**Background**

We supply small actuators to a large maker of radio-controlled models and teaching robots. It needs a micro digital hobby servo: a pulse sets an angle, and the servo turns a horn there and holds it. The horn moves control surfaces, steering links and small robot joints. The customer reopens the price every year, so the servo has to start cheap and leave no needless work in assembly. It must fit the customer's existing panels, horns and receivers.

**Goals**

- Hold 1.5 kg·cm (0.147 N·m) at stall on 6 V, and a third of that for long periods.
- Turn 60° in 0.1 s, unloaded, on 6 V.
- Travel 180° on pulses of 500 to 2,500 µs.
- No more than 2° of free play at the horn.
- If a fault drives it past its travel at stall torque, nothing inside may be damaged.
- A tug on the lead must not reach the electrical joints.
- Works cost of €4.50 or less, at 100,000 a year.

**Constraints**

- Supply 4.8 to 6 V, at most 1 A at stall.
- Panel opening 23.5 × 12.5 mm, with holes for two 2 mm screws, 27.7 mm apart along its length.
- Output axis square to the panel, 5.5 mm from the middle of the opening toward one screw.
- At most 36 mm long over the mounting ears, 19 mm deep behind the mounting plane and 13 mm high in front of it.
- Horns have a 20-tooth, 4.7 mm spline and a hub 3 mm deep. Their M2 screw needs at least 3 mm of thread. The link pulls at 10 mm radius.
- Lead 250 mm long, with a three-way plug at 2.54 mm pitch for 0.64 mm square pins.
- At most 18 g with the lead.
- Dry use, 0 to 40 °C.

# The design

Heights count from the underside of the servo. x runs along the body from its middle, with the output at x = -5.5 mm.

## What the horn asks of the motor

The link pulls with 0.147 N·m / 10 mm = 14.7 N, at worst at the tip of the spline. The speed asked is 600°/s, or 100 rpm.

A brushed motor of 8 × 10 × 12 mm gives 0.95 mN·m at stall and 26,500 rpm unloaded, and draws 0.8 A. If the gears pass on 60% of the torque, the ratio must be at least 0.147 / (0.00095 × 0.6) = 258. Speed allows at most 265. The window is narrow, and 261.7:1 lies in it.

## Fitting 262:1 into a 12.5 mm slot

Three equal stages would need 6.4:1 each. With a 10-tooth pinion of module 0.2, that means a 64-tooth wheel of 12.8 mm pitch diameter, wider than the opening. Four stages bring the largest wheel down to 9.62 mm over its tips, inside a room 10.2 mm wide.

The wheels sit alternately on a pin and on the output axis. Output, pin and motor stand in a row, 5.7 mm apart, which puts the motor at x = 5.9 mm.

| Stage | Teeth | Module |
|---|---|---|
| 1 | 10 : 47 | 0.2 |
| 2 | 10 : 47 | 0.2 |
| 3 | 13 : 44 | 0.2 |
| 4 | 10 : 35 | 0.25 |

Under the gears, the depth adds up from the upper seam: motor 12, film 0.1, board 0.8, room for components 1.3 and floor 0.9 mm, together 15.1 mm.

## Choices that heat and price settle

| Choice | Taken | Rejected, and why |
|---|---|---|
| Middle of the case | aluminium | Nylon saves 1.3 g (0.97 cm³ × 1.34 g/cm³) but insulates the motor, which turns 6 V × 0.8 A = 4.8 W into heat at stall |
| Covers | nylon | Aluminium would double their mass |
| Position sensor | potentiometer on the output axis | A magnet and chip do not wear, but the output would still need a lower bearing |
| Upper output bearing | brass bush, 1.5 mm long | A 5 × 8 × 2 mm ball bearing exceeds the 1.9 mm from the bush's lower face to the tower top, and costs more |
| Compound gears | one piece, metal injection moulded | A cut wheel pressed on a pinion makes two pieces and a press joint of each gear |

The cost aim decides the last three. The potentiometer's shaft does three jobs: it turns the wiper, carries the second gear and is the lower bearing of the output.

## Where 34 N meets a 0.25 module tooth

The last mesh carries 0.147 N·m / 4.375 mm = 34 N. At a form factor of 0.3, the pinion's tooth root sees 34 / (2.4 × 0.25 × 0.3) = 190 MPa. That rules out nylon, so the gears after the motor pinion are hardened steel.

- **Gear pin.** The mesh force along the line of action is 36 N. Between deck and cover it bends the 1 mm pin at 36 × 6.0 × 1.8 / 7.8 / 0.098 = about 509 MPa. A hardened dowel, which yields above 1,500 MPa, bears this.
- **Sensor shaft.** If horn pull and mesh force point opposite ways, its lower bearing takes about 18 N. At the foot of the output gear the bending stress is 18 × 5.4 / 0.33 = about 295 MPa, so this 1.5 mm shaft is hardened too.
- **Bush.** If the two forces point the same way, it takes about 46 N, on 4.77 × 1.2 mm: 8 MPa.

## Keeping play out of the horn

The wheels carry the tooth backlash: 0.04 mm in the two fast stages, 0.03 in the third and 0.02 in the last, where it counts most. The intermediate gears and the bush run with 0.03 mm of play on the diameter.

One gear deck locates sensor, pin and motor, and its three bores are cut in one jig. The top cover's rim is pressed over the deck, 0.03 mm a side, which centres the upper ends of the shafts.

Two narrow lands in the output gear's D-bore crush 0.02 mm on the shaft's flat, so the wiper follows the horn. A round bore below them takes the side load.

## Stopping before the sensor does

The controller uses ±90°. A lug on the output gear meets two ribs in the tower at ±105°, inside the sensor's 220°. At stall the lug presses with 0.147 N·m / 3.9 mm = 38 N on 1.5 × 0.5 mm, or 51 MPa, which glass-filled nylon bears: even moist, it stands about 100 MPa.

## Held at stall, the motor overheats

The servo has about 25 cm² of surface, which sheds some 15 W/m²K, so a lasting stall would settle at 4.8 / (0.0025 × 15) = 128 K above the room, which ruins the motor and can burn a hand. After 2 s of drive above 0.4 of full in one direction, the controller therefore has to cut it to 0.4, until the drive reverses or less is called for. It goes by the drive alone, so a failed sensor does not defeat it. A hung controller or a shorted bridge would, so the supply needs a resettable fuse, which isn't in the design yet.

In 2 s the rotor, 1.3 g at about 0.4 J/gK, warms by about 4.8 × 2 / 0.52 = 18 K. At 0.4 of the drive, 4.8 × 0.4² = 0.77 W is left, which settles at 0.77 / (0.0025 × 15) = 21 K above the room. More torque than this drive gives is thus held only for 2 s, a time that a heat test with repeated stalls has to confirm.

## Pieces and how they are made

| Piece | Material | Process, and what it asks |
|---|---|---|
| Middle case | aluminium 6063-T6 | extruded with one void, sawn; only cradle, top face and screw holes are cut |
| Top cover, bottom cover | PA6-GF30 | injection moulded; 1 mm walls with draft |
| Gear deck | PA6-GF30 | injection moulded, three bores cut afterwards |
| First, second and third gear | 42CrMo4 | metal injection moulded, bore sized, hardened |
| Output gear | stainless steel 420 | metal injection moulded, tapped, broached, hardened, journal ground |
| Motor pinion | brass C360 | parted off drawn pinion wire, bore reamed |
| Output bush | brass C360 | turned in one chucking, knurled outside |
| Control board | FR4 | etched and populated in a panel |
| Insulating film | PET | die cut from adhesive tape |

Bought: motor, potentiometer, 1 × 12 mm dowel pin, four 1.4 × 18 mm tapping screws, lead and plug, and resin for the lead's anchor. The potentiometer is a special variant, with a hardened shaft and long board pins.

## Lead and board

The motor's two tags and the sensor's three pins are soldered straight through the board, which saves five wires. The H-bridge faces down and the controller up.

The three 1 mm cores leave through a notch at the output end, where a ridge squeezes them by 0.2 mm against the middle case. Inside, a glue bead 5.4 mm wide backs on the end wall behind the 3.2 mm notch, so a tug goes into the case.

## Assembly and service

1. Lay the deck upside down. Glue in the potentiometer, the middle case, and the motor with its pinion. The 2.56 mm pinion passes through the 3.02 mm motor pilot.
2. Turn it upright and back the sensor shaft. Press in the gear pin, drop in gears 1 to 3 and press on the output gear.
3. Press on the top cover with its bush.
4. Turn it over, fit the board with its film and lead, and solder the five joints in plain view.
5. Anchor the lead, fit the bottom cover and drive the four screws. Fit the plug.

Four screws open the case. Motor and sensor are glued and soldered, so a worn servo is replaced whole.

## Check against the brief

| Target | Verdict |
|---|---|
| 0.147 N·m at stall | open: 0.00095 × 261.7 × 0.6 = 0.149 N·m, a 1% margin on an assumed efficiency, which a warm motor uses up; it has to be stronger, as the speed allows no higher ratio; then to be tested |
| A third of stall for long, up to 40 °C | to be tested for motor temperature, and for torque with the drive cut to 0.4: at 40 + 21 °C, copper has 16% more resistance, which leaves 0.149 × 0.4 / 1.16 = 0.051 N·m, where 0.049 is needed |
| 60° in 0.1 s | open: 26,500 / 261.7 = 101 rpm gives 0.099 s, without gear drag and run-up, so the motor has to be faster too, within 1 A; then to be tested |
| 180° on 500 to 2,500 µs | met, ±90° |
| Play at most 2° | to be tested; estimate 1.3° ± 0.5° |
| Driven past its travel | open: at 2,775 rad/s the rotor brings ½ × 6.2 × 10⁻⁹ × 2,775² = 0.024 J, which at 38 N takes 0.6 mm of give that the ribs lack, so they need a larger or springy stop; then to be tested for impact, and for the motor's heat while it stays stalled; the ribs bear steady stall torque at 51 MPa, and the controller is to cut the drive to 0.4 after 2 s, which settles at 21 K above the room; if the controller hangs, that takes the fuse still to be added |
| Tug on the lead | to be tested, at a pull to be asked of the buyer |
| 4.8 to 6 V, at most 1 A | met, 0.8 A |
| Opening and screws | met, body 23 × 12.2 mm in 23.5 × 12.5 mm, holes 2.2 mm at 27.7 mm |
| Output axis | met, 5.5 mm from the middle |
| Ears, depth, height | met: 32.5, 17.1 and 11.7 mm, of 36, 19 and 13 mm |
| Horn | met: 20 teeth on 4.7 mm, 3.1 mm above the tower for a 3 mm hub, M2 thread 4 mm deep where 3 is asked |
| Lead and plug | met, 250 mm, three ways at 2.54 mm |
| At most 18 g | to be weighed; similar servos weigh about 14 g, these pieces and the lead add up to about 16 g |
| Dry use | met; there are no seals, so splashes get in; speed at 0 °C, with stiff grease, is to be tested |
| €4.50 at 100,000 a year | not costed, which takes quotes and assembly times before release; one-piece gears, the shared sensor shaft and the plain bush serve it |

A blow harder than stall can dent the nylon stops, which stays open until they are changed. Weak spots I accept: the carbon track wears, and the horn is held only while the supply is on.

design.py (build123d, millimetres) builds the pieces and their assembly, and ends with product, the parts list, where each made piece names the folder of its shop programs. Its other words: bodies: what moves as one, the first standing still; joins: how the copies of a body hold; joints: a tree, each at 0 in the pose drawn; couples: gears, screws, belts and cables; cables: drawn only; order: each copy with the way it comes from, and how far; show: about six seconds of the product at work; in_place: wound, tied or threaded where it sits; yearly: how many are made in a year; spec: the ratings, loads, sizes and flows of such a product; drives: what moves each axis; tools: tool points with their payload; tolerances: datums, sizes and fits that matter, by piece.

FILE: design.py
"""Micro digital servo: 1.5 kg cm, 0.1 s per 60 degrees, metal gears, aluminium middle case."""

import math
from typing import NamedTuple

from build123d import *


# Outside; heights count from the underside
LENGTH = 23
WIDTH = 12.2
CORNER_R = 0.6
LOWER_SEAM = 4.5
UPPER_SEAM = 15.1
TAB_UNDER = 17.1
TAB_THICK = 2.5
TAB_SPAN = 32.5
TAB_CORNER_R = 0.8
SHOULDER = 22
STEP_LEDGE = 20.8
STEP_LENGTH = 1.4
STEP_SLOPE = 25
TOWER_TOP = 25.7
TOWER_D = 11.8
LOBE_D = 6.1
SPLINE_TOP = 28.8
EDGE_R = 0.2
LEDGE_R = 0.35
BASE_EDGE_R = 0.4
LABEL_X, LABEL_SIZE, LABEL_DEPTH = 6.7, (5, 9.6), 0.1  # recess in the shoulder

# Mounting holes of the 9 gram class, for 2 mm screws
MOUNT_PITCH = 27.7
MOUNT_D = 2.2
MOUNT_SLOT = 1.1

# Mouldings
WALL, FLOOR = 1, 0.9
DRAFT = 1
CORE_DRAFT = 0.5
BLEND_R = 0.4
LEAD_IN, LEAD_ANGLE = 0.3, 30
LEAD_FLARE = LEAD_IN * math.tan(math.radians(LEAD_ANGLE))
ROOT_R = 0.25
FINE_LEAD_IN = 0.1
SEAT_PLAY = 0.05  # a side
LOOSE_PLAY = 0.1  # a side
DECK_PRESS = 0.03  # a side, of the deck in the top cover's rim

# Case screws, 1.4 x 18, and their posts
SCREW_INSET = 1.3
SCREW_X, SCREW_Y = LENGTH / 2 - SCREW_INSET, WIDTH / 2 - SCREW_INSET
SCREW_D, SCREW_LENGTH, SCREW_PITCH = 1.4, 18, 0.45
HEAD_D, HEAD_H = 2.3, 0.9
RECESS_LENGTH, RECESS_H = 3.2, 1
RECESS_WIDTH = 2.8
CLEAR_D = 1.5
PILOT_D, PILOT_DEPTH = 1.2, 3.6
POST_R, BASE_POST_R = 1.65, 1.35

# The three shafts stand in a row
OUTPUT_X = -5.5
CENTRES = 5.7
PIN_X = OUTPUT_X + CENTRES
MOTOR_X = PIN_X + CENTRES
TRAVEL = 90  # each way
STOP_TRAVEL = 105  # each way


class Gear(NamedTuple):
    module: float
    teeth: int
    shift: float
    tip_d: float
    width: float
    backlash: float = 0


# The wheels carry all the backlash, which leaves the pinions a full tip.
PRESSURE_ANGLE, TOOTH_ROOT_R = 20, 0.25  # the radius in modules
END_PLAY = 0.05  # under each gear, and over the two on the pin
TOP_PLAY = 0.1  # over gear 2, and over the output gear
WHEEL_GAPS = 0.4, 0.55, 0.35  # from wheel 1 up; 0.25 of each is left when the gears float toward each other
WHEEL_1 = Gear(0.2, 47, -0.45, 9.62, 0.8, 0.04)
WHEEL_2 = WHEEL_1._replace(width=1)
WHEEL_3 = Gear(0.2, 44, -0.35, 9.08, 1.3, 0.03)
OUTPUT_WHEEL = Gear(0.25, 35, -0.135, 9.2, 2.4, 0.02)
MOTOR_PINION = Gear(0.2, 10, 0.45, 2.56, 1.4)
PINION_1 = MOTOR_PINION._replace(width=WHEEL_GAPS[0] + WHEEL_2.width + WHEEL_GAPS[1] - END_PLAY)
PINION_2 = Gear(0.2, 13, 0.35, 3.16, WHEEL_GAPS[1] + WHEEL_3.width + WHEEL_GAPS[2] - TOP_PLAY)
PINION_3 = Gear(0.25, 10, 0.45, 3.2, 3)
RUNNING_PLAY = 0.03  # on the diameter
BUSH_PRESS, PIN_PRESS, PINION_PRESS = 0.06, 0.01, 0.015  # interference on the diameter
LOCATING_PLAY = 0.02  # on the diameter
GEAR_GAP = 0.2  # between a gear and the case

DECK_THICK = 0.9
DECK_TOP = UPPER_SEAM + DECK_THICK
GEAR_1_Z = DECK_TOP + GEAR_GAP
GEAR_2_Z = GEAR_1_Z + WHEEL_1.width + WHEEL_GAPS[0]
GEAR_3_Z = GEAR_2_Z + WHEEL_2.width + WHEEL_GAPS[1]
OUTPUT_Z = GEAR_3_Z + WHEEL_3.width + WHEEL_GAPS[2]
MOTOR_PINION_Z = GEAR_1_Z - GEAR_GAP / 2
PAD_TOP, SADDLE_TOP = GEAR_1_Z - END_PLAY, GEAR_2_Z - END_PLAY
SADDLE_REACH = 0.8  # past the axis of gear 2

# Output shaft: 20-tooth micro servo spline with an M2 horn screw
SPLINE_D, SPLINE_TEETH = 4.7, 20
SPLINE_ROOT_D, SPLINE_LAND = 4.2, 0.2
HORN_THREAD, HORN_PITCH, HORN_THREAD_DEPTH = 2, 0.4, 4
COLLAR_D, COLLAR_H = 6, 0.7
LUG_WIDTH, LUG_REACH = 1.4, 4.6
BUSH_BORE, BUSH_D, BUSH_LENGTH = 4.8, 6.2, 1.5
JOURNAL_D = BUSH_BORE - RUNNING_PLAY
COLLAR_TOP = OUTPUT_Z + OUTPUT_WHEEL.width + COLLAR_H
BUSH_Z = COLLAR_TOP + TOP_PLAY
SPLINE_FOOT = TOWER_TOP - 0.1
SHAFT_HOLE_D = 5
BUSH_BOSS_D = 7.8
RIB, STOP_RIB = 0.9, 1.8

# Gear pin, a hardened dowel, pressed into the deck and snug in the top cover
PIN_D, PIN_LENGTH = 1, 12
PIN_BOSS_D, SOCKET_TOP = 2.6, 25
PIN_Z = SOCKET_TOP - LOOSE_PLAY - PIN_LENGTH

# Motor, flat-sided can
MOTOR_D, MOTOR_FLATS, MOTOR_LENGTH, MOTOR_CORNER_R = 10, 8, 12, 2
MOTOR_BOSS_D, MOTOR_BOSS_H, MOTOR_SHAFT_D = 3, 0.8, 1
CAN_WALL, END_BELL, MAGNET_BORE = 0.4, 1, 6.6
TAG_PITCH, TAG_SIZE = 6, (0.6, 0.2)

# Potentiometer
POT_D, POT_H, POT_CORNER_R = 8, 4, 0.8
POT_BOSS_D = 3
POT_SHAFT_D, POT_FLAT = 1.5, 0.45  # the flat's distance from the axis
THRUST_D, THRUST_H, THRUST_SINK = 2.2, 0.3, 0.15  # collar of the shaft, sunk in the bushing to clear gear 1
TAIL_SLOT = 0.4  # by which the shaft is set to mid-travel
PILOT_LENGTH, FLAT_LENGTH = 1.5, 1.4  # the round and the flatted part of the shaft in the output gear
KEY_PRESS = 0.02  # by which two lands in the output gear crush on the flat
KEY_RELIEF = (0.1, 0.9)  # depth and width of the groove between the lands
TERMINAL_Y, TERMINAL_PITCH, TERMINAL_D = -3.1, 1.5, 0.4
SKIRT_D, SKIRT_H = 9.8, 3

# Room in the middle case
BAY_WIDTH = SKIRT_D + 2 * LOOSE_PLAY
BAY_START = OUTPUT_X - BAY_WIDTH / 2
BAY_END = MOTOR_X - MOTOR_FLATS / 2 - SEAT_PLAY - WALL
WAIST = 3.2
CRADLE_STOCK = 0.15
MIDDLE_H = UPPER_SEAM - LOWER_SEAM

# Board, with the H-bridge facing down
BOARD_LENGTH, BOARD_WIDTH, BOARD_THICK, BOARD_CORNER = 18, 8.4, 0.8, 1
BOARD_PLAY = 0.2  # a side
FILM_LENGTH, FILM_WIDTH, FILM_THICK, FILM_HOLE_D = 8.8, 8.6, 0.1, 1
FILM_MARGIN, FILM_CORNER_RS = 0.6, (1, 2.5)  # beyond the can toward the controller; radii at that end and at the other
FILM_START = -MOTOR_FLATS / 2 - FILM_MARGIN
BOARD_TOP = UPPER_SEAM - MOTOR_LENGTH - FILM_THICK
BOARD_UNDER = BOARD_TOP - BOARD_THICK
TAIL = 0.6  # of the motor's tags and the potentiometer's pins under the board
TAG_HOLE_D, WIRE_HOLE_D = 0.9, 0.7
LEAD_PAD_X, LEAD_PAD_PITCH = -7.7, 1.5
TONGUE_LENGTH, TONGUE_H = 1.4, 0.8

# Lead, and its three-way JR plug at 2.54 mm pitch
CORE_D = 1
NOTCH_WIDTH = 3.2
GRIP_H = 0.2  # of the ridge that squeezes the cores
LEAD_Z = LOWER_SEAM - CORE_D / 2
BEAD_LENGTH, BEAD_WIDTH, BEAD_H, BEAD_FOOT = 1.4, 5.4, 3.4, 3.1  # of the glue that anchors the lead
PLUG_PITCH = 2.54
PLUG_LENGTH, PLUG_WIDTH, PLUG_THICK = 14, 7.9, 2.6
CONTACT_SIZE, CONTACT_LENGTH, PLUG_PIN = 1.6, 11, 0.64
PLUG_X, PLUG_Y = -31.5, 24

ON_FLOOR = (Align.CENTER, Align.CENTER, Align.MIN)
HANGING = (Align.CENTER, Align.CENTER, Align.MAX)
UNDERSIDE = Rotation(180, 0, 0)
SCREW_PLACES = [(sx * SCREW_X, sy * SCREW_Y) for sx in (-1, 1) for sy in (-1, 1)]
TAG_PLACES = [(MOTOR_X, side * TAG_PITCH / 2) for side in (-1, 1)]
TERMINAL_PLACES = [(OUTPUT_X + k * TERMINAL_PITCH, TERMINAL_Y) for k in range(3)]  # plus, wiper, ground
LEAD_PLACES = [(LEAD_PAD_X, k * LEAD_PAD_PITCH) for k in (-1, 0, 1)]


def polar(radius, angle):
    return radius * math.cos(angle), radius * math.sin(angle)


def level(z):
    return Plane.XY.offset(z)


def edges_at(builder, z):
    return builder.edges().filter_by(lambda e: abs(e.bounding_box().min.Z - z) < 1e-3 and abs(e.bounding_box().max.Z - z) < 1e-3)


def room_outline(z, post_r, play=0):
    """The inside of a cover, with a round post at each screw."""
    with BuildSketch(level(z)) as room:
        Rectangle(LENGTH - 2 * (WALL + play), WIDTH - 2 * (WALL + play))
        with Locations(*SCREW_PLACES):
            Circle(post_r + play, mode=Mode.SUBTRACT)
        fillet(room.vertices(), BLEND_R)
    return room.sketch


def corner_outline(z, length, width):
    """Four patches that reach so far in from the corners of the case."""
    with BuildSketch(level(z)) as corners:
        with GridLocations(LENGTH, WIDTH, 2, 2):
            RectangleRounded(2 * length, 2 * width, width - SCREW_INSET)
    return corners.sketch


def motor_outline(grow=0):
    with BuildSketch() as can:
        Circle(MOTOR_D / 2 + grow)
        Rectangle(MOTOR_FLATS + 2 * grow, 2 * MOTOR_D, mode=Mode.INTERSECT)
        fillet(can.vertices().filter_by(lambda v: abs(v.Y) > 1), MOTOR_CORNER_R + grow)
    return can.sketch


def pot_outline(grow=0):
    """Round about the track, square at the terminals."""
    half = POT_D / 2 + grow
    with BuildSketch() as body:
        Circle(half)
        Rectangle(half, 2 * half, align=(Align.MIN, Align.CENTER))
        fillet(body.vertices().group_by(Axis.X)[-1], POT_CORNER_R + grow)
    return body.sketch


def flatted_outline(flat, grow=0):
    """The section of the sensor shaft, cut off so far from its axis."""
    with BuildSketch() as section:
        Circle(POT_SHAFT_D / 2 + grow)
        with Locations((flat + grow, 0)):
            Rectangle(POT_SHAFT_D, 2 * POT_SHAFT_D, align=(Align.MIN, Align.CENTER), mode=Mode.SUBTRACT)
    return section.sketch


def key_outline():
    """The D-bore of the output gear. Its flat is relieved to two narrow lands, which take about 150 N to press on and leave no play."""
    with BuildSketch() as bore:
        add(flatted_outline(POT_FLAT - KEY_PRESS))
        with Locations((POT_FLAT - KEY_PRESS, 0)):
            Rectangle(*KEY_RELIEF, align=(Align.MIN, Align.CENTER))
    return bore.sketch


def tooth_gaps(gear):
    """All involute gaps of a gear that has a tooth on +x."""
    alpha = math.radians(PRESSURE_ANGLE)
    pitch_r = gear.module * gear.teeth / 2
    base_r = pitch_r * math.cos(alpha)
    root_r = pitch_r - (1.25 - gear.shift) * gear.module
    outer_r = (gear.tip_d + gear.module / 5) / 2
    gap = gear.module * (math.pi / 2 - 2 * gear.shift * math.tan(alpha)) + gear.backlash

    def half_gap(r):
        roll = math.acos(min(base_r / r, 1))
        return gap / (2 * pitch_r) + (math.tan(roll) - roll) - (math.tan(alpha) - alpha)

    start_r = max(base_r, root_r)
    radii = [start_r + (outer_r - start_r) * k / 4 for k in range(5)]
    with BuildSketch() as one:
        with BuildLine():
            for side in (1, -1):
                Spline(*[polar(r, side * half_gap(r)) for r in radii])
                if root_r < base_r:
                    Line(polar(root_r, side * half_gap(root_r)), polar(base_r, side * half_gap(base_r)))
            for r in (root_r, outer_r):
                ThreePointArc(polar(r, half_gap(r)), (r, 0), polar(r, -half_gap(r)))
        make_face()
        fillet(one.vertices().group_by(Axis.X)[0], TOOTH_ROOT_R * gear.module)
    with BuildSketch() as gaps:
        with PolarLocations(0, gear.teeth, start_angle=180 / gear.teeth):
            add(one.sketch)
    return gaps.sketch


def turned_outline(points):
    with BuildSketch(Plane.XZ) as half:
        Polygon(*points, align=None)
    return half.sketch


def top_cover_skin():
    """The outside of the top cover; the origin is the middle of the mounting plane."""
    shoulder, ledge, top = SHOULDER - TAB_UNDER, STEP_LEDGE - TAB_UNDER, TOWER_TOP - TAB_UNDER
    step_x = LENGTH / 2 - STEP_LENGTH
    step_foot = step_x + (shoulder - ledge) * math.tan(math.radians(STEP_SLOPE))
    with BuildPart() as tower:
        with BuildSketch(level(shoulder - WALL / 2)) as plan:
            with Locations((OUTPUT_X, 0)):
                Circle(TOWER_D / 2, mode=Mode.ADD)
            with Locations((PIN_X, 0)):
                Circle(LOBE_D / 2)
            fillet(plan.vertices().filter_by(lambda v: abs(v.Y) > 1), BLEND_R)
        extrude(amount=top - shoulder + WALL / 2, taper=DRAFT)
        fillet(edges_at(tower, top), EDGE_R)
    with BuildPart() as tabs:
        with BuildSketch():
            RectangleRounded(TAB_SPAN, WIDTH, TAB_CORNER_R)
        extrude(amount=TAB_THICK, taper=DRAFT)
        fillet(edges_at(tabs, TAB_THICK), EDGE_R)
        with BuildSketch():
            with GridLocations(MOUNT_PITCH, 0, 2, 1):
                Circle(MOUNT_D / 2)
            with GridLocations(TAB_SPAN, 0, 2, 1):
                Rectangle(TAB_SPAN - MOUNT_PITCH, MOUNT_SLOT)
        extrude(amount=TAB_THICK, mode=Mode.SUBTRACT)
    with BuildPart() as skin:
        with BuildSketch():
            RectangleRounded(LENGTH, WIDTH, CORNER_R)
        extrude(amount=shoulder, taper=DRAFT)
        # Step at the motor end
        with BuildSketch(Plane.XZ):
            Polygon((step_x, shoulder), (step_foot, ledge), (LENGTH, ledge), (LENGTH, shoulder), align=None)
        extrude(amount=WIDTH, both=True, mode=Mode.SUBTRACT)
        fillet(edges_at(skin, ledge).filter_by(Axis.Y).sort_by(Axis.X)[0], LEDGE_R)
        fillet(edges_at(skin, ledge).filter_by(Axis.Y).sort_by(Axis.X)[-1], LEDGE_R)
        fillet(edges_at(skin, shoulder), EDGE_R)
        # Recess for the label
        with BuildSketch(level(shoulder)):
            with Locations((LABEL_X, 0)):
                RectangleRounded(*LABEL_SIZE, BLEND_R)
        extrude(amount=-LABEL_DEPTH, mode=Mode.SUBTRACT)
        # Rim under the tabs
        with BuildSketch():
            RectangleRounded(LENGTH, WIDTH, CORNER_R)
        extrude(amount=UPPER_SEAM - TAB_UNDER, taper=CORE_DRAFT)
        add(tabs.part)
        add(tower.part)
    return skin.part


def drafted_pin(d, height):
    """A core pin that stands on z = 0."""
    with BuildPart() as pin:
        Cone(d / 2, d / 2 - height * math.tan(math.radians(CORE_DRAFT)), height, align=ON_FLOOR)
    return pin.part


def lead_in(d):
    """A cone that stands on z = 0 and narrows to d: the mouth of a bore, or the tip of a shaft."""
    with BuildPart() as cone:
        Cone(d / 2 + LEAD_FLARE, d / 2, LEAD_IN, align=ON_FLOOR)
    return cone.part


def make_top_cover():
    rim, deck, ceiling = UPPER_SEAM - TAB_UNDER, DECK_TOP - TAB_UNDER, SHOULDER - WALL - TAB_UNDER
    roof = TOWER_TOP - WALL - TAB_UNDER
    bush_boss = BUSH_Z + LOOSE_PLAY - TAB_UNDER
    pin_boss = GEAR_3_Z + WHEEL_3.width + PINION_3.width + END_PLAY - TAB_UNDER
    pinion_room = PINION_3.tip_d + 2 * GEAR_GAP
    stop_foot, stop_start = OUTPUT_Z + OUTPUT_WHEEL.width + GEAR_GAP - TAB_UNDER, COLLAR_D / 2 + GEAR_GAP
    with BuildPart() as gear_room:
        extrude(room_outline(deck, POST_R), amount=ceiling - deck, taper=CORE_DRAFT)
        # The ceiling follows the step
        with Locations((LENGTH / 2 - STEP_LENGTH - WALL * 0.6, 0, STEP_LEDGE - WALL - TAB_UNDER)):
            Box(LENGTH, WIDTH, SHOULDER, align=(Align.MIN, Align.CENTER, Align.MIN), mode=Mode.SUBTRACT)
        fillet(edges_at(gear_room, ceiling), ROOT_R)
    with BuildPart() as tower_room:
        with Locations((OUTPUT_X, 0, ceiling - ROOT_R)):
            add(drafted_pin(TOWER_D - 2 * WALL, roof - ceiling + ROOT_R))
        fillet(edges_at(tower_room, roof), ROOT_R)
        with Locations((PIN_X, 0, ceiling)):
            add(drafted_pin(pinion_room, pin_boss - ceiling))
        # Bosses for the bush and the gear pin
        with Locations((OUTPUT_X, 0, bush_boss)):
            Cylinder(BUSH_BOSS_D / 2, roof, align=ON_FLOOR, mode=Mode.SUBTRACT)
        with BuildSketch(level(pin_boss)):
            with Locations((PIN_X, 0)):
                Circle(pinion_room / 2 + LOOSE_PLAY)
        extrude(amount=roof, mode=Mode.SUBTRACT)
        # Two ribs that the lug meets
        with BuildSketch(level(stop_foot)):
            for side in (1, -1):
                with Locations(Location((OUTPUT_X, 0), side * (180 - STOP_TRAVEL))):
                    with Locations((stop_start - LUG_WIDTH / 2, -side * (LUG_WIDTH + STOP_RIB) / 2)):
                        Rectangle(TOWER_D / 2, STOP_RIB, align=(Align.MIN, Align.CENTER))
            with Locations((OUTPUT_X, 0)):
                Circle(stop_start, mode=Mode.SUBTRACT)
        extrude(amount=roof, mode=Mode.SUBTRACT)
    with BuildPart() as cover:
        add(top_cover_skin())
        # The rim grips the deck all round, and the four posts press it on the middle case
        with BuildSketch(level(rim)):
            Rectangle(LENGTH - 2 * WALL, WIDTH - 2 * WALL)
            with Locations(*SCREW_PLACES):
                Circle(CLEAR_D / 2)
        extrude(amount=DECK_THICK, mode=Mode.SUBTRACT)
        with BuildSketch(level(rim)):
            Rectangle(LENGTH - 2 * (WALL - LEAD_FLARE), WIDTH - 2 * (WALL - LEAD_FLARE))
        extrude(amount=LEAD_IN, taper=LEAD_ANGLE, mode=Mode.SUBTRACT)
        add(gear_room.part, mode=Mode.SUBTRACT)
        add(tower_room.part, mode=Mode.SUBTRACT)
        # Seat of the bush, under a lip
        with Locations((OUTPUT_X, 0, bush_boss)):
            add(lead_in(BUSH_D), mode=Mode.SUBTRACT)
            Cylinder(BUSH_D / 2, BUSH_LENGTH - LOOSE_PLAY, align=ON_FLOOR, mode=Mode.SUBTRACT)
            Cylinder(SHAFT_HOLE_D / 2, roof, align=ON_FLOOR, mode=Mode.SUBTRACT)
        # Socket for the top of the gear pin
        with Locations((PIN_X, 0, pin_boss)):
            add(lead_in(PIN_D), mode=Mode.SUBTRACT)
            Cylinder(PIN_D / 2, SOCKET_TOP - TAB_UNDER - pin_boss, align=ON_FLOOR, mode=Mode.SUBTRACT)
        # Pilot holes
        with Locations(*[(x, y, deck) for x, y in SCREW_PLACES]):
            Cone(SCREW_D / 2, PILOT_D / 2 - FINE_LEAD_IN / 2, LEAD_IN, align=ON_FLOOR, mode=Mode.SUBTRACT)
            add(drafted_pin(PILOT_D, PILOT_DEPTH), mode=Mode.SUBTRACT)
    return cover.part


def extruded_void():
    """The one void of the extrusion: sensor bay, waist, and motor cradle with its stock."""
    with BuildSketch() as void:
        with Locations((BAY_START, 0)):
            Rectangle(BAY_END - BAY_START, BAY_WIDTH, align=(Align.MIN, Align.CENTER))
        with Locations(*SCREW_PLACES):
            Circle(POST_R, mode=Mode.SUBTRACT)
        with Locations((BAY_END, 0)):
            Rectangle(MOTOR_FLATS / 2, WAIST)
        with Locations((MOTOR_X, 0)):
            add(motor_outline(SEAT_PLAY - CRADLE_STOCK))
        fillet(void.vertices().filter_by(lambda v: v.X < BAY_END + 0.01 or abs(abs(v.Y) - WAIST / 2) < 0.01), BLEND_R)
    return void.sketch


def make_middle_case():
    with BuildPart() as case:
        with BuildSketch():
            RectangleRounded(LENGTH, WIDTH, CORNER_R)
        extrude(amount=MIDDLE_H)
        extrude(extruded_void(), amount=MIDDLE_H, mode=Mode.SUBTRACT)
        # Milled cradle, with a lead-in for the motor
        cradle = Pos(MOTOR_X, 0) * motor_outline(SEAT_PLAY)
        extrude(cradle, amount=MIDDLE_H, mode=Mode.SUBTRACT)
        loft([Pos(MOTOR_X, 0) * motor_outline(SEAT_PLAY + LEAD_IN), level(LEAD_IN) * cradle], ruled=True, mode=Mode.SUBTRACT)
        # Screw holes, countersunk where the screws go in
        with Locations(*[Pos(x, y) * UNDERSIDE for x, y in SCREW_PLACES]):
            CounterSinkHole(CLEAR_D / 2, CLEAR_D / 2 + FINE_LEAD_IN, counter_sink_angle=90)
    return case.part


def bottom_cover_skin():
    """The outside of the bottom cover, with a recess for a screw head at each corner."""
    with BuildPart() as recesses:
        extrude(corner_outline(0, RECESS_LENGTH, RECESS_WIDTH), amount=RECESS_H)
        fillet(edges_at(recesses, RECESS_H), ROOT_R)
    with BuildPart() as skin:
        with BuildSketch(level(LOWER_SEAM)):
            RectangleRounded(LENGTH, WIDTH, CORNER_R)
        extrude(amount=-LOWER_SEAM, taper=DRAFT)
        fillet(edges_at(skin, 0), BASE_EDGE_R)
        add(recesses.part, mode=Mode.SUBTRACT)
    return skin.part


def make_bottom_cover():
    tongue_in, tongue_out = BOARD_WIDTH / 2 + BOARD_PLAY, BAY_WIDTH / 2 - LOOSE_PLAY
    tongue_xs = (-SCREW_X + POST_R + BLEND_R + TONGUE_LENGTH / 2, BAY_END - BLEND_R - TONGUE_LENGTH / 2)
    with BuildPart() as room:
        extrude(room_outline(LOWER_SEAM, BASE_POST_R), amount=FLOOR - LOWER_SEAM, taper=CORE_DRAFT)
        # Pads over the screw recesses; the board hangs on the motor, just clear of them
        extrude(corner_outline(0, RECESS_LENGTH + WALL, RECESS_WIDTH + WALL), amount=RECESS_H + FLOOR, mode=Mode.SUBTRACT)
        fillet(edges_at(room, FLOOR), ROOT_R)
    with BuildPart() as cover:
        add(bottom_cover_skin())
        add(room.part, mode=Mode.SUBTRACT)
        # Four ribs guide the board, and rise as tongues into the middle case
        with BuildSketch(Plane.YZ) as rib:
            Polygon((tongue_in, FLOOR), (WIDTH / 2 - WALL / 2, FLOOR), (WIDTH / 2 - WALL / 2, LOWER_SEAM), (tongue_out, LOWER_SEAM),
                    (tongue_out, LOWER_SEAM + TONGUE_H - LEAD_IN), (tongue_out - FINE_LEAD_IN, LOWER_SEAM + TONGUE_H),
                    (tongue_in + SEAT_PLAY, LOWER_SEAM + TONGUE_H), align=None)
            mirror(about=Plane.YZ)
        for x in tongue_xs:
            extrude(Pos(x, 0, 0) * rib.sketch, amount=TONGUE_LENGTH / 2, both=True)
        # Notch for the lead
        with Locations((-LENGTH / 2, 0, LOWER_SEAM)):
            Box(3 * WALL, NOTCH_WIDTH, CORE_D, align=HANGING, mode=Mode.SUBTRACT)
        # A round ridge in the notch grips the lead against the middle case
        with Locations(((WALL - LENGTH) / 2, 0, LOWER_SEAM - CORE_D + GRIP_H - BLEND_R)):
            Cylinder(BLEND_R, NOTCH_WIDTH, rotation=(90, 0, 0))
        with Locations(*[(x, y, LOWER_SEAM) for x, y in SCREW_PLACES]):
            Hole(CLEAR_D / 2)
    return cover.part


def make_gear_deck():
    """The origin is the middle of the face that lies on the middle case."""
    pad_top, saddle_top = PAD_TOP - UPPER_SEAM, SADDLE_TOP - UPPER_SEAM
    pin_floor = PIN_Z - UPPER_SEAM
    with BuildPart() as deck:
        # Skirt: holds the potentiometer, and is glued into the sensor bay
        with BuildSketch():
            with Locations((OUTPUT_X, 0)):
                add(pot_outline((SKIRT_D - POT_D) / 2))
            with Locations(*[(BAY_END - LEAD_IN, side * (SKIRT_D - RIB) / 2) for side in (1, -1)]):
                Rectangle(POT_D / 2, RIB, align=(Align.MAX, Align.CENTER))
            with Locations((OUTPUT_X, 0)):
                add(pot_outline(SEAT_PLAY), mode=Mode.SUBTRACT)
        extrude(amount=-SKIRT_H)
        chamfer(edges_at(deck, -SKIRT_H), LEAD_IN)
        # Plate: its edge centres the top cover, and with it the upper ends of both shafts
        extrude(room_outline(0, CLEAR_D / 2 + LOOSE_PLAY, -DECK_PRESS), amount=DECK_THICK)
        chamfer(edges_at(deck, DECK_THICK), LEAD_IN)
        # Boss of the gear pin; its top is the thrust pad of gear 1
        with Locations((PIN_X, 0, pad_top)):
            Cylinder(PIN_BOSS_D / 2, DECK_THICK, align=HANGING)
        with BuildSketch():
            with Locations((PIN_X, 0)):
                Circle(PIN_BOSS_D / 2)
        extrude(amount=pin_floor - RIB, taper=CORE_DRAFT)
        # Saddle: open toward gear 1, it carries gear 2 on both sides of its axis
        with BuildSketch(level(DECK_THICK)):
            with Locations((OUTPUT_X, 0)):
                Circle(POT_BOSS_D / 2 + WALL)
            with Locations((OUTPUT_X + SADDLE_REACH, 0)):
                Rectangle(CENTRES, CENTRES, align=(Align.MAX, Align.CENTER), mode=Mode.INTERSECT)
        extrude(amount=saddle_top - DECK_THICK)
        # Pilots of potentiometer and motor
        for x, d in ((OUTPUT_X, POT_BOSS_D), (MOTOR_X, MOTOR_BOSS_D)):
            with Locations((x, 0, 0)):
                Cone(d / 2 + LEAD_IN, d / 2, LEAD_IN, align=ON_FLOOR, mode=Mode.SUBTRACT)
                Cylinder((d + LOCATING_PLAY) / 2, saddle_top, align=ON_FLOOR, mode=Mode.SUBTRACT)
        with Locations(Pos(PIN_X, 0, pad_top) * UNDERSIDE):
            add(lead_in(PIN_D - PIN_PRESS), mode=Mode.SUBTRACT)
            Cylinder((PIN_D - PIN_PRESS) / 2, pad_top - pin_floor, align=ON_FLOOR, mode=Mode.SUBTRACT)
    return deck.part


def toothed_outline(gear):
    with BuildSketch() as outline:
        Circle(gear.tip_d / 2)
        add(tooth_gaps(gear), mode=Mode.SUBTRACT)
    return outline.sketch


def chamfered_pinion(gear):
    """Its teeth are chamfered at the top, where the wheel slides into mesh."""
    with BuildPart() as pinion:
        Cylinder(gear.tip_d / 2, gear.width, align=ON_FLOOR)
        chamfer(edges_at(pinion, gear.width), LEAD_IN)
        extrude(tooth_gaps(gear), amount=gear.width, dir=(0, 0, 1), mode=Mode.SUBTRACT)
    return pinion.part


def compound_gear(bore, wheel, pinion):
    """The pinion stands on the wheel, turned by half a pitch. The bore has its lead-in underneath, where the shaft goes in."""
    with BuildPart() as gear:
        extrude(toothed_outline(wheel), amount=wheel.width)
        with Locations(Location((0, 0, wheel.width), 180 / pinion.teeth)):
            add(chamfered_pinion(pinion))
        with Locations(UNDERSIDE):
            CounterSinkHole(bore / 2, bore / 2 + LEAD_FLARE, counter_sink_angle=2 * LEAD_ANGLE)
    return gear.part


def make_motor_pinion():
    """Ductile brass, which gives a little as it is pressed on. The lead-in is on the motor's shaft."""
    with BuildPart() as pinion:
        add(chamfered_pinion(MOTOR_PINION))
        Hole((MOTOR_SHAFT_D - PINION_PRESS) / 2)
    return pinion.part


def make_first_gear():
    return compound_gear(PIN_D + RUNNING_PLAY, WHEEL_1, PINION_1)


def make_second_gear():
    return compound_gear(POT_SHAFT_D + RUNNING_PLAY, WHEEL_2, PINION_2)


def make_third_gear():
    return compound_gear(PIN_D + RUNNING_PLAY, WHEEL_3, PINION_3)


def make_output_gear():
    face, collar = OUTPUT_WHEEL.width, COLLAR_TOP - OUTPUT_Z
    foot, top = SPLINE_FOOT - OUTPUT_Z, SPLINE_TOP - OUTPUT_Z
    key_top = PILOT_LENGTH + FLAT_LENGTH
    groove = math.pi * SPLINE_D / SPLINE_TEETH - SPLINE_LAND
    with BuildPart() as gear:
        extrude(toothed_outline(OUTPUT_WHEEL), amount=face)
        # Stop lug, which rises from the teeth that never mesh
        Box(LUG_REACH, LUG_WIDTH, collar, align=(Align.MAX, Align.CENTER, Align.MIN))
        # Thrust collar, ground journal with its lead-in, and spline
        revolve(turned_outline([(0, face), (COLLAR_D / 2, face), (COLLAR_D / 2, collar), (JOURNAL_D / 2, collar), (JOURNAL_D / 2, foot - LEAD_IN),
                                (SPLINE_D / 2, foot), (SPLINE_D / 2, top - LEAD_IN), (SPLINE_D / 2 - LEAD_IN, top), (0, top)]), Axis.Z)
        with BuildSketch(level(foot)):
            with PolarLocations(0, SPLINE_TEETH, start_angle=180 / SPLINE_TEETH):
                Polygon((SPLINE_ROOT_D / 2, -SPLINE_LAND / 2), (SPLINE_D / 2, -groove / 2), (SPLINE_D / 2, groove / 2), (SPLINE_ROOT_D / 2, SPLINE_LAND / 2), align=None)
        extrude(amount=top - foot, mode=Mode.SUBTRACT)
        # Thread for the horn screw
        with Locations((0, 0, top)):
            CounterSinkHole(HORN_THREAD / 2, HORN_THREAD / 2 + FINE_LEAD_IN, HORN_THREAD_DEPTH, 90)
            Hole((HORN_THREAD - HORN_PITCH) / 2, top - key_top)
        # The round bore takes the side load from the sensor shaft, and the D-bore above it only turns the wiper
        add(lead_in(POT_SHAFT_D), mode=Mode.SUBTRACT)
        Cylinder(POT_SHAFT_D / 2, PILOT_LENGTH, align=ON_FLOOR, mode=Mode.SUBTRACT)
        extrude(key_outline(), amount=key_top, mode=Mode.SUBTRACT)
    return gear.part


def bush_contour():
    """Radius and height along the outside of the bush, from its lower end up; the upper end is pressed in first."""
    outer_r = (BUSH_D + BUSH_PRESS) / 2
    return [(outer_r, 0), (outer_r, BUSH_LENGTH - LEAD_IN), (outer_r - LEAD_FLARE, BUSH_LENGTH)]


def make_output_bush():
    """The outside is knurled, to bite into the tower."""
    bore_r = BUSH_BORE / 2
    with BuildPart() as bush:
        revolve(turned_outline([*bush_contour(), (bore_r, BUSH_LENGTH), (bore_r, LEAD_IN), (bore_r + LEAD_FLARE, 0)]), Axis.Z)
    return bush.part


def make_control_board():
    """Drawn with the H-bridge up, and fitted turned over about x."""
    with BuildPart() as board:
        with BuildSketch() as plan:
            Rectangle(BOARD_LENGTH, BOARD_WIDTH)
            chamfer(plan.vertices(), BOARD_CORNER)
            for places, d in ((TAG_PLACES, TAG_HOLE_D), (LEAD_PLACES + TERMINAL_PLACES, WIRE_HOLE_D)):
                with Locations(*[(x, -y) for x, y in places]):
                    Circle(d / 2, mode=Mode.SUBTRACT)
        extrude(amount=BOARD_THICK)
    return board.part


def make_insulating_film():
    """Covers all the board under the motor's can, and a margin beyond; the origin is on the motor's axis."""
    with BuildPart() as film:
        with BuildSketch() as plan:
            with Locations((FILM_START, 0)):
                Rectangle(FILM_LENGTH, FILM_WIDTH, align=(Align.MIN, Align.CENTER))
            for end, radius in zip((0, -1), FILM_CORNER_RS):
                fillet(plan.vertices().group_by(Axis.X)[end], radius)
            with GridLocations(0, TAG_PITCH, 1, 2):
                Circle(FILM_HOLE_D / 2, mode=Mode.SUBTRACT)
        extrude(amount=FILM_THICK)
    return film.part


def make_motor():
    """Can, magnets, end bell and tags; the origin is the middle of the front face."""
    with BuildPart() as motor:
        extrude(motor_outline(), amount=-MOTOR_LENGTH)
        fillet(edges_at(motor, 0), LEAD_IN)
        Cylinder(MOTOR_BOSS_D / 2, MOTOR_BOSS_H, align=ON_FLOOR)
        chamfer(edges_at(motor, MOTOR_BOSS_H), FINE_LEAD_IN)
        with Locations((0, 0, -CAN_WALL)):
            Cylinder(MAGNET_BORE / 2, MOTOR_LENGTH - CAN_WALL - END_BELL, align=HANGING, mode=Mode.SUBTRACT)
        # The rear bearing is open, so that a pin can back the shaft while the pinion is pressed on
        with Locations((0, 0, MOTOR_BOSS_H)):
            Hole((MOTOR_SHAFT_D + LOCATING_PLAY) / 2)
        with Locations(*[(0, y, -MOTOR_LENGTH) for _, y in TAG_PLACES]):
            Box(*TAG_SIZE, FILM_THICK + BOARD_THICK + TAIL, align=HANGING)
    return motor.part


def make_motor_rotor():
    """Shaft, three-pole armature and commutator."""
    tip, armature_d = MOTOR_PINION_Z + MOTOR_PINION.width - UPPER_SEAM, MAGNET_BORE - 2 * GEAR_GAP
    with BuildPart() as rotor:
        with BuildSketch(level(-CAN_WALL - END_BELL)):
            Circle(armature_d / 2)
            with PolarLocations(armature_d / 2, 3):
                SlotOverall(armature_d / 2, armature_d / 8, mode=Mode.SUBTRACT)
        extrude(amount=-MOTOR_LENGTH * 0.6)
        with Locations((0, 0, -CAN_WALL - END_PLAY)):
            Cylinder(MOTOR_SHAFT_D, MOTOR_LENGTH - CAN_WALL - END_BELL - 2 * END_PLAY, align=HANGING)
        with Locations((0, 0, tip)):
            Cylinder(MOTOR_SHAFT_D / 2, tip + MOTOR_LENGTH - CAN_WALL, align=HANGING)
            add(lead_in(MOTOR_SHAFT_D - 2 * LEAD_FLARE))
    return rotor.part


def make_potentiometer():
    """Body, brass bushing and three long pins; the origin is the middle of the front face."""
    with BuildPart() as pot:
        extrude(pot_outline(), amount=-POT_H)
        chamfer(edges_at(pot, 0), LEAD_IN)
        Cylinder(POT_BOSS_D / 2, DECK_THICK, align=ON_FLOOR)
        chamfer(edges_at(pot, DECK_THICK), FINE_LEAD_IN)
        with Locations((0, 0, DECK_THICK)):
            CounterBoreHole((POT_SHAFT_D + LOCATING_PLAY) / 2, THRUST_D / 2 + LOOSE_PLAY, THRUST_SINK + THRUST_H + END_PLAY, DECK_THICK + POT_H / 2)
        with Locations((0, 0, -POT_H / 2)):
            Cylinder(POT_D / 2 - WALL, WALL, align=HANGING, mode=Mode.SUBTRACT)
            Cylinder(POT_SHAFT_D / 2 + LOOSE_PLAY, POT_H, align=HANGING, mode=Mode.SUBTRACT)
        with Locations(*[(x - OUTPUT_X, y, -POT_H) for x, y in TERMINAL_PLACES]):
            Cylinder(TERMINAL_D / 2, UPPER_SEAM - POT_H - BOARD_UNDER + TAIL, align=HANGING)
        chamfer(edges_at(pot, BOARD_UNDER - TAIL - UPPER_SEAM), FINE_LEAD_IN)
    return pot.part


def make_sensor_shaft():
    """The potentiometer's shaft, with its wiper carrier. The output gear seats on the shoulder of the flat,
    and a push on the horn goes through the collar into the bushing, past gear 2."""
    shoulder, radius = OUTPUT_Z + PILOT_LENGTH - UPPER_SEAM, POT_SHAFT_D / 2
    tip = shoulder + FLAT_LENGTH
    with BuildPart() as shaft:
        revolve(turned_outline([(0, -POT_H), (radius, -POT_H), (radius, tip - LEAD_IN), (radius - LEAD_FLARE, tip), (0, tip)]), Axis.Z)
        with BuildSketch(Plane.XZ):
            Polygon((POT_FLAT, shoulder), (POT_SHAFT_D, shoulder), (POT_SHAFT_D, tip), (POT_FLAT - LEAD_FLARE, tip), (POT_FLAT, tip - LEAD_IN), align=None)
        extrude(amount=POT_SHAFT_D, both=True, mode=Mode.SUBTRACT)
        with Locations((0, 0, DECK_THICK - THRUST_SINK)):
            Cylinder(THRUST_D / 2, THRUST_H, align=HANGING)
        with Locations((0, 0, -POT_H / 2 - GEAR_GAP)):
            Cylinder(POT_D / 2 - WALL - GEAR_GAP, WALL - 2 * GEAR_GAP, align=HANGING)
        with Locations((0, 0, -POT_H)):
            Box(TAIL_SLOT, POT_SHAFT_D, TAIL_SLOT, align=ON_FLOOR, mode=Mode.SUBTRACT)
    return shaft.part


def make_gear_pin():
    radius, end = PIN_D / 2, PIN_D / 2 - LEAD_FLARE
    with BuildPart() as pin:
        revolve(turned_outline([(0, 0), (end, 0), (radius, LEAD_IN), (radius, PIN_LENGTH - LEAD_IN), (end, PIN_LENGTH), (0, PIN_LENGTH)]), Axis.Z)
    return pin.part


def make_lead_anchor():
    """A bead of glue round the lead, wider than the notch: a tug goes into the end wall, not into the board.
    The origin is on the middle core, at the inside of that wall."""
    with BuildPart() as bead:
        with Locations((0, 0, BEAD_FOOT - LEAD_Z)):
            Box(BEAD_LENGTH, BEAD_WIDTH, BEAD_H, align=(Align.MIN, Align.CENTER, Align.MIN))
        fillet(bead.edges().filter_by(lambda e: e.center().X > 0.01), BLEND_R)
        with BuildSketch(Plane.YZ):
            SlotOverall(3 * CORE_D, CORE_D)
        extrude(amount=BEAD_LENGTH, mode=Mode.SUBTRACT)
    return bead.part


def make_case_screw():
    with BuildPart() as screw:
        Cylinder(HEAD_D / 2, HEAD_H, align=ON_FLOOR)
        fillet(edges_at(screw, HEAD_H), HEAD_H / 2)
        fillet(edges_at(screw, 0), FINE_LEAD_IN)
        Cylinder(SCREW_D / 2, SCREW_LENGTH, align=HANGING)
        chamfer(edges_at(screw, -SCREW_LENGTH), LEAD_IN)
        # Cross recess
        for plane in (Plane.XZ, Plane.YZ):
            with BuildSketch(plane):
                Polygon((-SCREW_D / 2, HEAD_H), (-LEAD_IN / 2, LEAD_IN), (LEAD_IN / 2, LEAD_IN), (SCREW_D / 2, HEAD_H), align=None)
            extrude(amount=LEAD_IN / 2, both=True, mode=Mode.SUBTRACT)
    return screw.part


def make_plug_housing():
    """Along +y from the face where the cores go in; two chamfers key it."""
    with BuildPart() as plug:
        Box(PLUG_WIDTH, PLUG_LENGTH, PLUG_THICK, align=(Align.CENTER, Align.MIN, Align.CENTER))
        chamfer(edges_at(plug, -PLUG_THICK / 2).filter_by(Axis.Y), BLEND_R)
        with GridLocations(PLUG_PITCH, 0, 3, 1):
            Box(CONTACT_SIZE, PLUG_LENGTH - WALL, CONTACT_SIZE, align=(Align.CENTER, Align.MIN, Align.CENTER), mode=Mode.SUBTRACT)
            Box(WALL, PLUG_LENGTH, WALL, align=(Align.CENTER, Align.MIN, Align.CENTER), mode=Mode.SUBTRACT)
            with Locations((0, PLUG_LENGTH * 0.6, 0)):
                Box(CONTACT_SIZE - BLEND_R, PLUG_PITCH, PLUG_THICK, align=ON_FLOOR, mode=Mode.SUBTRACT)
    return plug.part


def make_plug_contact():
    """A crimp socket for a 0.64 mm square pin, along +y from its crimped end."""
    with BuildPart() as contact:
        Box(CONTACT_SIZE, CONTACT_LENGTH, CONTACT_SIZE, align=(Align.CENTER, Align.MIN, Align.CENTER))
        with Locations((0, CONTACT_LENGTH, 0)):
            Box(PLUG_PIN, CONTACT_LENGTH / 2, PLUG_PIN, align=(Align.CENTER, Align.MAX, Align.CENTER), mode=Mode.SUBTRACT)
    return contact.part


# The flat lead: middle of the supply core, twist of the ribbon, and spacing of the cores
CONTACT_Y = PLUG_Y + PLUG_LENGTH - WALL - CONTACT_LENGTH
LEAD_WAY = [  # about 50 of its 250 mm
    ((LEAD_PAD_X, 0, BOARD_TOP + CORE_D / 2), 0, LEAD_PAD_PITCH),
    ((BAY_START + BEAD_LENGTH, 0, LEAD_Z), 0, CORE_D),
    ((-LENGTH / 2, 0, LEAD_Z), 0, CORE_D),
    ((-13.8, 0, 4.6), 30, CORE_D),
    ((-16.1, 0, 5.4), 60, CORE_D),
    ((-19.4, 0, 6.7), 20, CORE_D),
    ((-22, 0, 8), 5, CORE_D),
    ((-26, 1, 9.7), -10, CORE_D),
    ((-29.5, 4, 10), -30, CORE_D),
    ((PLUG_X, 9, 8.2), -25, CORE_D),
    ((PLUG_X, 14, 4.8), -10, CORE_D),
    ((PLUG_X, 19, 2), 0, 1.7),
    ((PLUG_X, PLUG_Y, PLUG_THICK / 2), 0, PLUG_PITCH),
    ((PLUG_X, CONTACT_Y, PLUG_THICK / 2), 0, PLUG_PITCH),
]


def core_way(place):
    """Points and directions along one core: -1 signal, 0 supply, 1 ground."""
    middle = [Vector(point) for point, _, _ in LEAD_WAY]

    def heading(points, k):
        straight = {1: (1, 2), 2: (1, 2), len(points) - 2: (-2, -1)}
        before, after = straight.get(k, (max(k - 1, 0), min(k + 1, len(points) - 1)))
        return (points[after] - points[before]).normalized()

    points = []
    for k, (_, twist, spacing) in enumerate(LEAD_WAY):
        ahead = heading(middle, k)
        across = ahead.cross(Vector(0, 0, 1)).normalized()
        turn = math.radians(twist)
        points.append(middle[k] + (across * math.cos(turn) + across.cross(ahead) * math.sin(turn)) * (place * spacing))
    return [["case", list(point), list(heading(points, k))] for k, point in enumerate(points)]

if __name__ == "__main__":
    screw, contact = make_case_screw(), make_plug_contact()
    # Each wheel points a tooth at its pinion, and each pinion a gap at its wheel
    assembly = Compound(children=[
        Location((0, 0, LOWER_SEAM)) * make_middle_case(),  # Middle case-1
        Location((0, 0, TAB_UNDER)) * make_top_cover(),  # Top cover-1
        Location((0, 0, 0)) * make_bottom_cover(),  # Bottom cover-1
        Location((0, 0, UPPER_SEAM)) * make_gear_deck(),  # Gear deck-1
        Location((PIN_X, 0, PIN_Z)) * make_gear_pin(),  # Gear pin-1
        Location((MOTOR_X, 0, UPPER_SEAM)) * make_motor(),  # Motor-1
        Location((MOTOR_X, 0, UPPER_SEAM)) * make_motor_rotor(),  # Motor rotor-1
        Location((MOTOR_X, 0, MOTOR_PINION_Z), 180 + 180 / MOTOR_PINION.teeth) * make_motor_pinion(),  # Motor pinion-1
        Location((PIN_X, 0, GEAR_1_Z)) * make_first_gear(),  # First gear-1
        Location((OUTPUT_X, 0, GEAR_2_Z)) * make_second_gear(),  # Second gear-1
        Location((PIN_X, 0, GEAR_3_Z), 180) * make_third_gear(),  # Third gear-1
        Location((OUTPUT_X, 0, OUTPUT_Z)) * make_output_gear(),  # Output gear-1
        Location((OUTPUT_X, 0, BUSH_Z)) * make_output_bush(),  # Output bush-1
        Location((OUTPUT_X, 0, UPPER_SEAM)) * make_potentiometer(),  # Potentiometer-1
        Location((OUTPUT_X, 0, UPPER_SEAM)) * make_sensor_shaft(),  # Sensor shaft-1
        Location((0, 0, BOARD_TOP), (180, 0, 0)) * make_control_board(),  # Control board-1
        Location((MOTOR_X, 0, BOARD_TOP)) * make_insulating_film(),  # Insulating film-1
        Location((BAY_START, 0, LEAD_Z)) * make_lead_anchor(),  # Lead anchor-1
        *[Location((x, y, RECESS_H), (180, 0, 0)) * screw for x, y in SCREW_PLACES],  # Case screw
        Location((PLUG_X, PLUG_Y, PLUG_THICK / 2)) * make_plug_housing(),  # Plug housing-1
        *[Location((PLUG_X + k * PLUG_PITCH, CONTACT_Y, PLUG_THICK / 2)) * contact for k in (-1, 0, 1)],  # Plug contact
    ])

STALL_TORQUE = 0.147  # N m
HORN_RADIUS = 10
HORN_FORCE = STALL_TORQUE * 1000 / HORN_RADIUS  # N
UP, DOWN = [0, 0, 1], [0, 0, -1]
MOTOR_NAME = "brushed iron-core DC motor 8 x 10 x 12, 6 V 0.8 A stall, 26500 rpm, 0.95 mN m"
POT_NAME = "servo potentiometer 5k, carbon track, 220 degrees, 1.5 mm flatted shaft of hardened steel in a brass bushing, long board pins"
PLUG_NAME = "JR servo plug of the supply lead, 4.8 to 6 V DC, 3 A, 3 crimp sockets at 2.54 mm"
BLACK, RED = "#26252a plastic", "#d0201a plastic"
BROACHED_BAND, SOCKET_BAND, SEAT_BAND = 0.011, 0.05, 0.04  # each way, on the diameter

product = {
    "name": "Micro digital servo",
    "yearly": 100000,
    "pieces": {
        "Top cover": {"folder": "top_cover", "material": "PA6-GF30", "finish": BLACK},
        "Middle case": {"folder": "middle_case", "material": "aluminium 6063-T6", "finish": "#e8860f anodised aluminium"},
        "Bottom cover": {"folder": "bottom_cover", "material": "PA6-GF30", "finish": BLACK},
        "Gear deck": {"folder": "gear_deck", "material": "PA6-GF30", "finish": BLACK},
        "Motor pinion": {"folder": "motor_pinion", "material": "brass C360", "finish": "brass"},
        "First gear": {"folder": "first_gear", "material": "alloy steel 42CrMo4", "finish": "steel"},
        "Second gear": {"folder": "second_gear", "material": "alloy steel 42CrMo4", "finish": "steel"},
        "Third gear": {"folder": "third_gear", "material": "alloy steel 42CrMo4", "finish": "steel"},
        "Output gear": {"folder": "output_gear", "material": "stainless steel 420", "finish": "stainless steel"},
        "Output bush": {"folder": "output_bush", "material": "brass C360", "finish": "brass"},
        "Control board": {"folder": "control_board", "material": "FR4", "finish": "green plastic"},
        "Insulating film": {"folder": "insulating_film", "material": "PET", "finish": "clear"},
        "Gear pin": {"bought": f"hardened and ground dowel pin DIN 6325 {PIN_D} m6 x {PIN_LENGTH}", "material": "bearing steel 100Cr6", "finish": "steel", "grams": 0.07},
        "Motor": {"bought": MOTOR_NAME, "material": "steel", "finish": "zinc steel", "grams": 2.7},
        "Motor rotor": {"bought": MOTOR_NAME, "material": "steel", "finish": "copper", "grams": 1.3},
        "Potentiometer": {"bought": POT_NAME, "material": "PBT-GF30", "finish": "#6fbf5a plastic", "grams": 0.4},
        "Sensor shaft": {"bought": POT_NAME, "material": "stainless steel 420", "finish": "stainless steel", "grams": 0.15},
        "Lead anchor": {"bought": "bead of two-part polyurethane resin adhesive", "material": "resin", "finish": "#d9b25a plastic", "grams": 0.02},
        "Case screw": {"bought": "micro pan-head tapping screw 1.4 x 18, cross recess, nickel plated", "material": "steel", "finish": "nickel", "grams": 0.22,
                       "threads": [{"male": True, "d": SCREW_D, "pitch": -SCREW_PITCH, "from": [0, 0, 0], "to": [0, 0, -SCREW_LENGTH]}]},
        "Plug housing": {"bought": PLUG_NAME, "material": "PA6", "finish": "black plastic", "grams": 0.2},
        "Plug contact": {"bought": PLUG_NAME, "material": "brass", "finish": "gold", "grams": 0.07},
    },
    # The bores that carry the gears set the backlash, and the output gear's bore keeps the wiper free of play
    "tolerances": {
        **{name: {"features": [{"at": [0, 0, wheel.width], "size": [-BROACHED_BAND, BROACHED_BAND]}]}
           for name, wheel in (("First gear", WHEEL_1), ("Second gear", WHEEL_2), ("Third gear", WHEEL_3))},
        "Output gear": {"features": [{"at": [0, 0, PILOT_LENGTH / 2], "size": [-BROACHED_BAND, BROACHED_BAND]}]},
        "Top cover": {"features": [{"at": [PIN_X, 0, SOCKET_TOP - LEAD_IN - TAB_UNDER], "d": PIN_D, "size": [-SOCKET_BAND, SOCKET_BAND]},
                                   {"at": [OUTPUT_X, 0, BUSH_Z + BUSH_LENGTH / 2 - TAB_UNDER], "d": BUSH_D, "size": [-SEAT_BAND, SEAT_BAND]}]},
    },
    "bodies": {
        "case": ["Middle case-1"],
        "output": ["Output gear-1", "Sensor shaft-1"],
        "gear 3": ["Third gear-1"],
        "gear 2": ["Second gear-1"],
        "gear 1": ["First gear-1"],
        "rotor": ["Motor rotor-1", "Motor pinion-1"],
    },
    "joins": [
        ["Motor pinion-1", "Motor rotor-1", "press"],
        ["Output gear-1", "Sensor shaft-1", "press"],  # two lands crush on the flat
        ["Output bush-1", "Top cover-1", "press"],  # knurled
        ["Gear pin-1", "Gear deck-1", "press"],
        ["Gear deck-1", "Top cover-1", "press"],
        ["Gear deck-1", "Middle case-1", "glue"],
        ["Motor-1", "Middle case-1", "glue"],
        ["Potentiometer-1", "Gear deck-1", "glue"],
        ["Insulating film-1", "Control board-1", "glue"],
        ["Lead anchor-1", "Middle case-1", "glue"],
        ["Motor-1", "Control board-1", "solder"],
        ["Potentiometer-1", "Control board-1", "solder"],
    ],
    # The gears run in grease. The output's range is the controller's; its lug meets the ribs in the tower at STOP_TRAVEL.
    "joints": [
        {"name": "output", "type": "hinge", "on": "case", "moves": "output", "at": [OUTPUT_X, 0, BUSH_Z], "axis": UP, "range": [-TRAVEL, TRAVEL]},
        {"name": "gear 3", "type": "hinge", "on": "case", "moves": "gear 3", "at": [PIN_X, 0, GEAR_3_Z], "axis": UP},
        {"name": "gear 2", "type": "hinge", "on": "case", "moves": "gear 2", "at": [OUTPUT_X, 0, GEAR_2_Z], "axis": UP},  # it runs on the sensor shaft
        {"name": "gear 1", "type": "hinge", "on": "case", "moves": "gear 1", "at": [PIN_X, 0, GEAR_1_Z], "axis": UP},
        {"name": "rotor", "type": "hinge", "on": "case", "moves": "rotor", "at": [MOTOR_X, 0, UPPER_SEAM], "axis": UP},
    ],
    "couples": [
        {"follows": "gear 3", "drive": "output", "ratio": -OUTPUT_WHEEL.teeth / PINION_3.teeth, "between": ["Third gear-1", "Output gear-1"]},
        {"follows": "gear 2", "drive": "gear 3", "ratio": -WHEEL_3.teeth / PINION_2.teeth, "between": ["Second gear-1", "Third gear-1"]},
        {"follows": "gear 1", "drive": "gear 2", "ratio": -WHEEL_2.teeth / PINION_1.teeth, "between": ["First gear-1", "Second gear-1"]},
        {"follows": "rotor", "drive": "gear 1", "ratio": -WHEEL_1.teeth / MOTOR_PINION.teeth, "between": ["Motor pinion-1", "First gear-1"]},
    ],
    # At 6 V: 0.95 mN m x 261.7 x 60% gives 0.149 N m at stall; 26500 rpm / 261.7 gives 60 degrees in 0.1 s without load, and in 0.15 s at rated torque
    "drives": [{"joint": "output", "by": ["Motor-1", "Motor rotor-1"], "rated": STALL_TORQUE / 3, "peak": STALL_TORQUE, "speed": 600, "brake": False}],
    "tools": [{"on": "Output gear-1", "at": [OUTPUT_X + HORN_RADIUS, 0, SPLINE_TOP], "payload_kg": 1.5}],  # the horn is left out
    # Rails: VIN, 4.8 to 6 V and 0.8 A at stall, from the receiver by the red and black cores to J1; +3V3, 5 mA, from regulator U2.
    # Motor: H-bridge Q1 to Q4 (12 A MOSFETs) on VIN, by the motor's two tags, which are soldered through the board.
    # Potentiometer: across +3V3, by its three pins, which are soldered through the board; the wiper goes by R2 and C5 to the converter of controller U1.
    # Command: pulses of 500 to 2500 us by the white core and R1 to U1; R9 holds an open input low. No brake and no stop input: cutting VIN stops the drive.
    "cables": [{"d": CORE_D, "finish": finish, "through": core_way(place)} for place, finish in ((-1, "white plastic"), (0, RED), (1, "black plastic"))],
    "order": [
        # Upside down: the deck lies in a nest, which is the stop for all that is glued to it
        {"put": ["Gear deck-1"]},
        {"put": ["Potentiometer-1", "Sensor shaft-1"], "from": DOWN, "travel": 12},
        {"put": ["Middle case-1"], "from": DOWN, "travel": 15},
        {"group": "motor", "steps": [{"put": ["Motor-1", "Motor rotor-1"]}, {"put": ["Motor pinion-1"], "from": UP, "travel": 3}]},
        {"put": ["@motor"], "from": DOWN, "travel": 15},
        # Upright: an anvil in the open bay backs the sensor shaft, and its blade holds that at mid-travel
        {"put": ["Gear pin-1"], "from": UP, "travel": 6},
        {"put": ["First gear-1"], "from": UP, "travel": 10},
        {"put": ["Second gear-1"], "from": UP, "travel": 10},
        {"put": ["Third gear-1"], "from": UP, "travel": 10},
        {"put": ["Output gear-1"], "from": UP, "travel": 8},
        {"group": "top", "steps": [{"put": ["Top cover-1"]}, {"put": ["Output bush-1"], "from": DOWN, "travel": 12}]},
        {"put": ["@top"], "from": UP, "travel": 16},
        # Upside down again, with the top cover gripping the deck: the five joints are soldered in plain view
        {"group": "board", "steps": [{"put": ["Control board-1"]}, {"put": ["Insulating film-1"], "from": UP, "travel": 3}]},
        {"put": ["@board"], "from": DOWN, "travel": 5},
        {"put": ["Lead anchor-1"], "in_place": "poured"},
        {"put": ["Bottom cover-1"], "from": DOWN, "travel": 6},
        {"put": [f"Case screw-{k}" for k in (1, 4, 2, 3)], "from": DOWN, "travel": 20},
        {"group": "plug", "steps": [{"put": ["Plug housing-1"]}, {"put": [f"Plug contact-{k}" for k in (1, 2, 3)], "from": [0, -1, 0], "travel": 14}]},
        {"put": ["@plug"], "from": UP, "travel": 5},
    ],
    "show": [
        {"move": {"output": TRAVEL}, "seconds": 1},
        {"move": {"output": -TRAVEL}, "seconds": 2},
        {"move": {"output": -30}, "seconds": 0.7},
        {"move": {"output": 30}, "seconds": 0.7},
        {"move": {"output": 60}, "seconds": 0.6},
        {"move": {"output": 0}, "seconds": 1},
    ],
    "spec": {
        "grams": 14,
        "volts": 6,
        "watts": 4.8,
        "loads": [{"joint": "output", "newton_metres": STALL_TORQUE},
                  {"on": "Output gear-1", "newtons": HORN_FORCE, "way": [0, 1, 0], "at": [OUTPUT_X, 0, SPLINE_TOP]}],
        "mates": [["Output gear-1", f"M{HORN_THREAD}"]],
    },
}
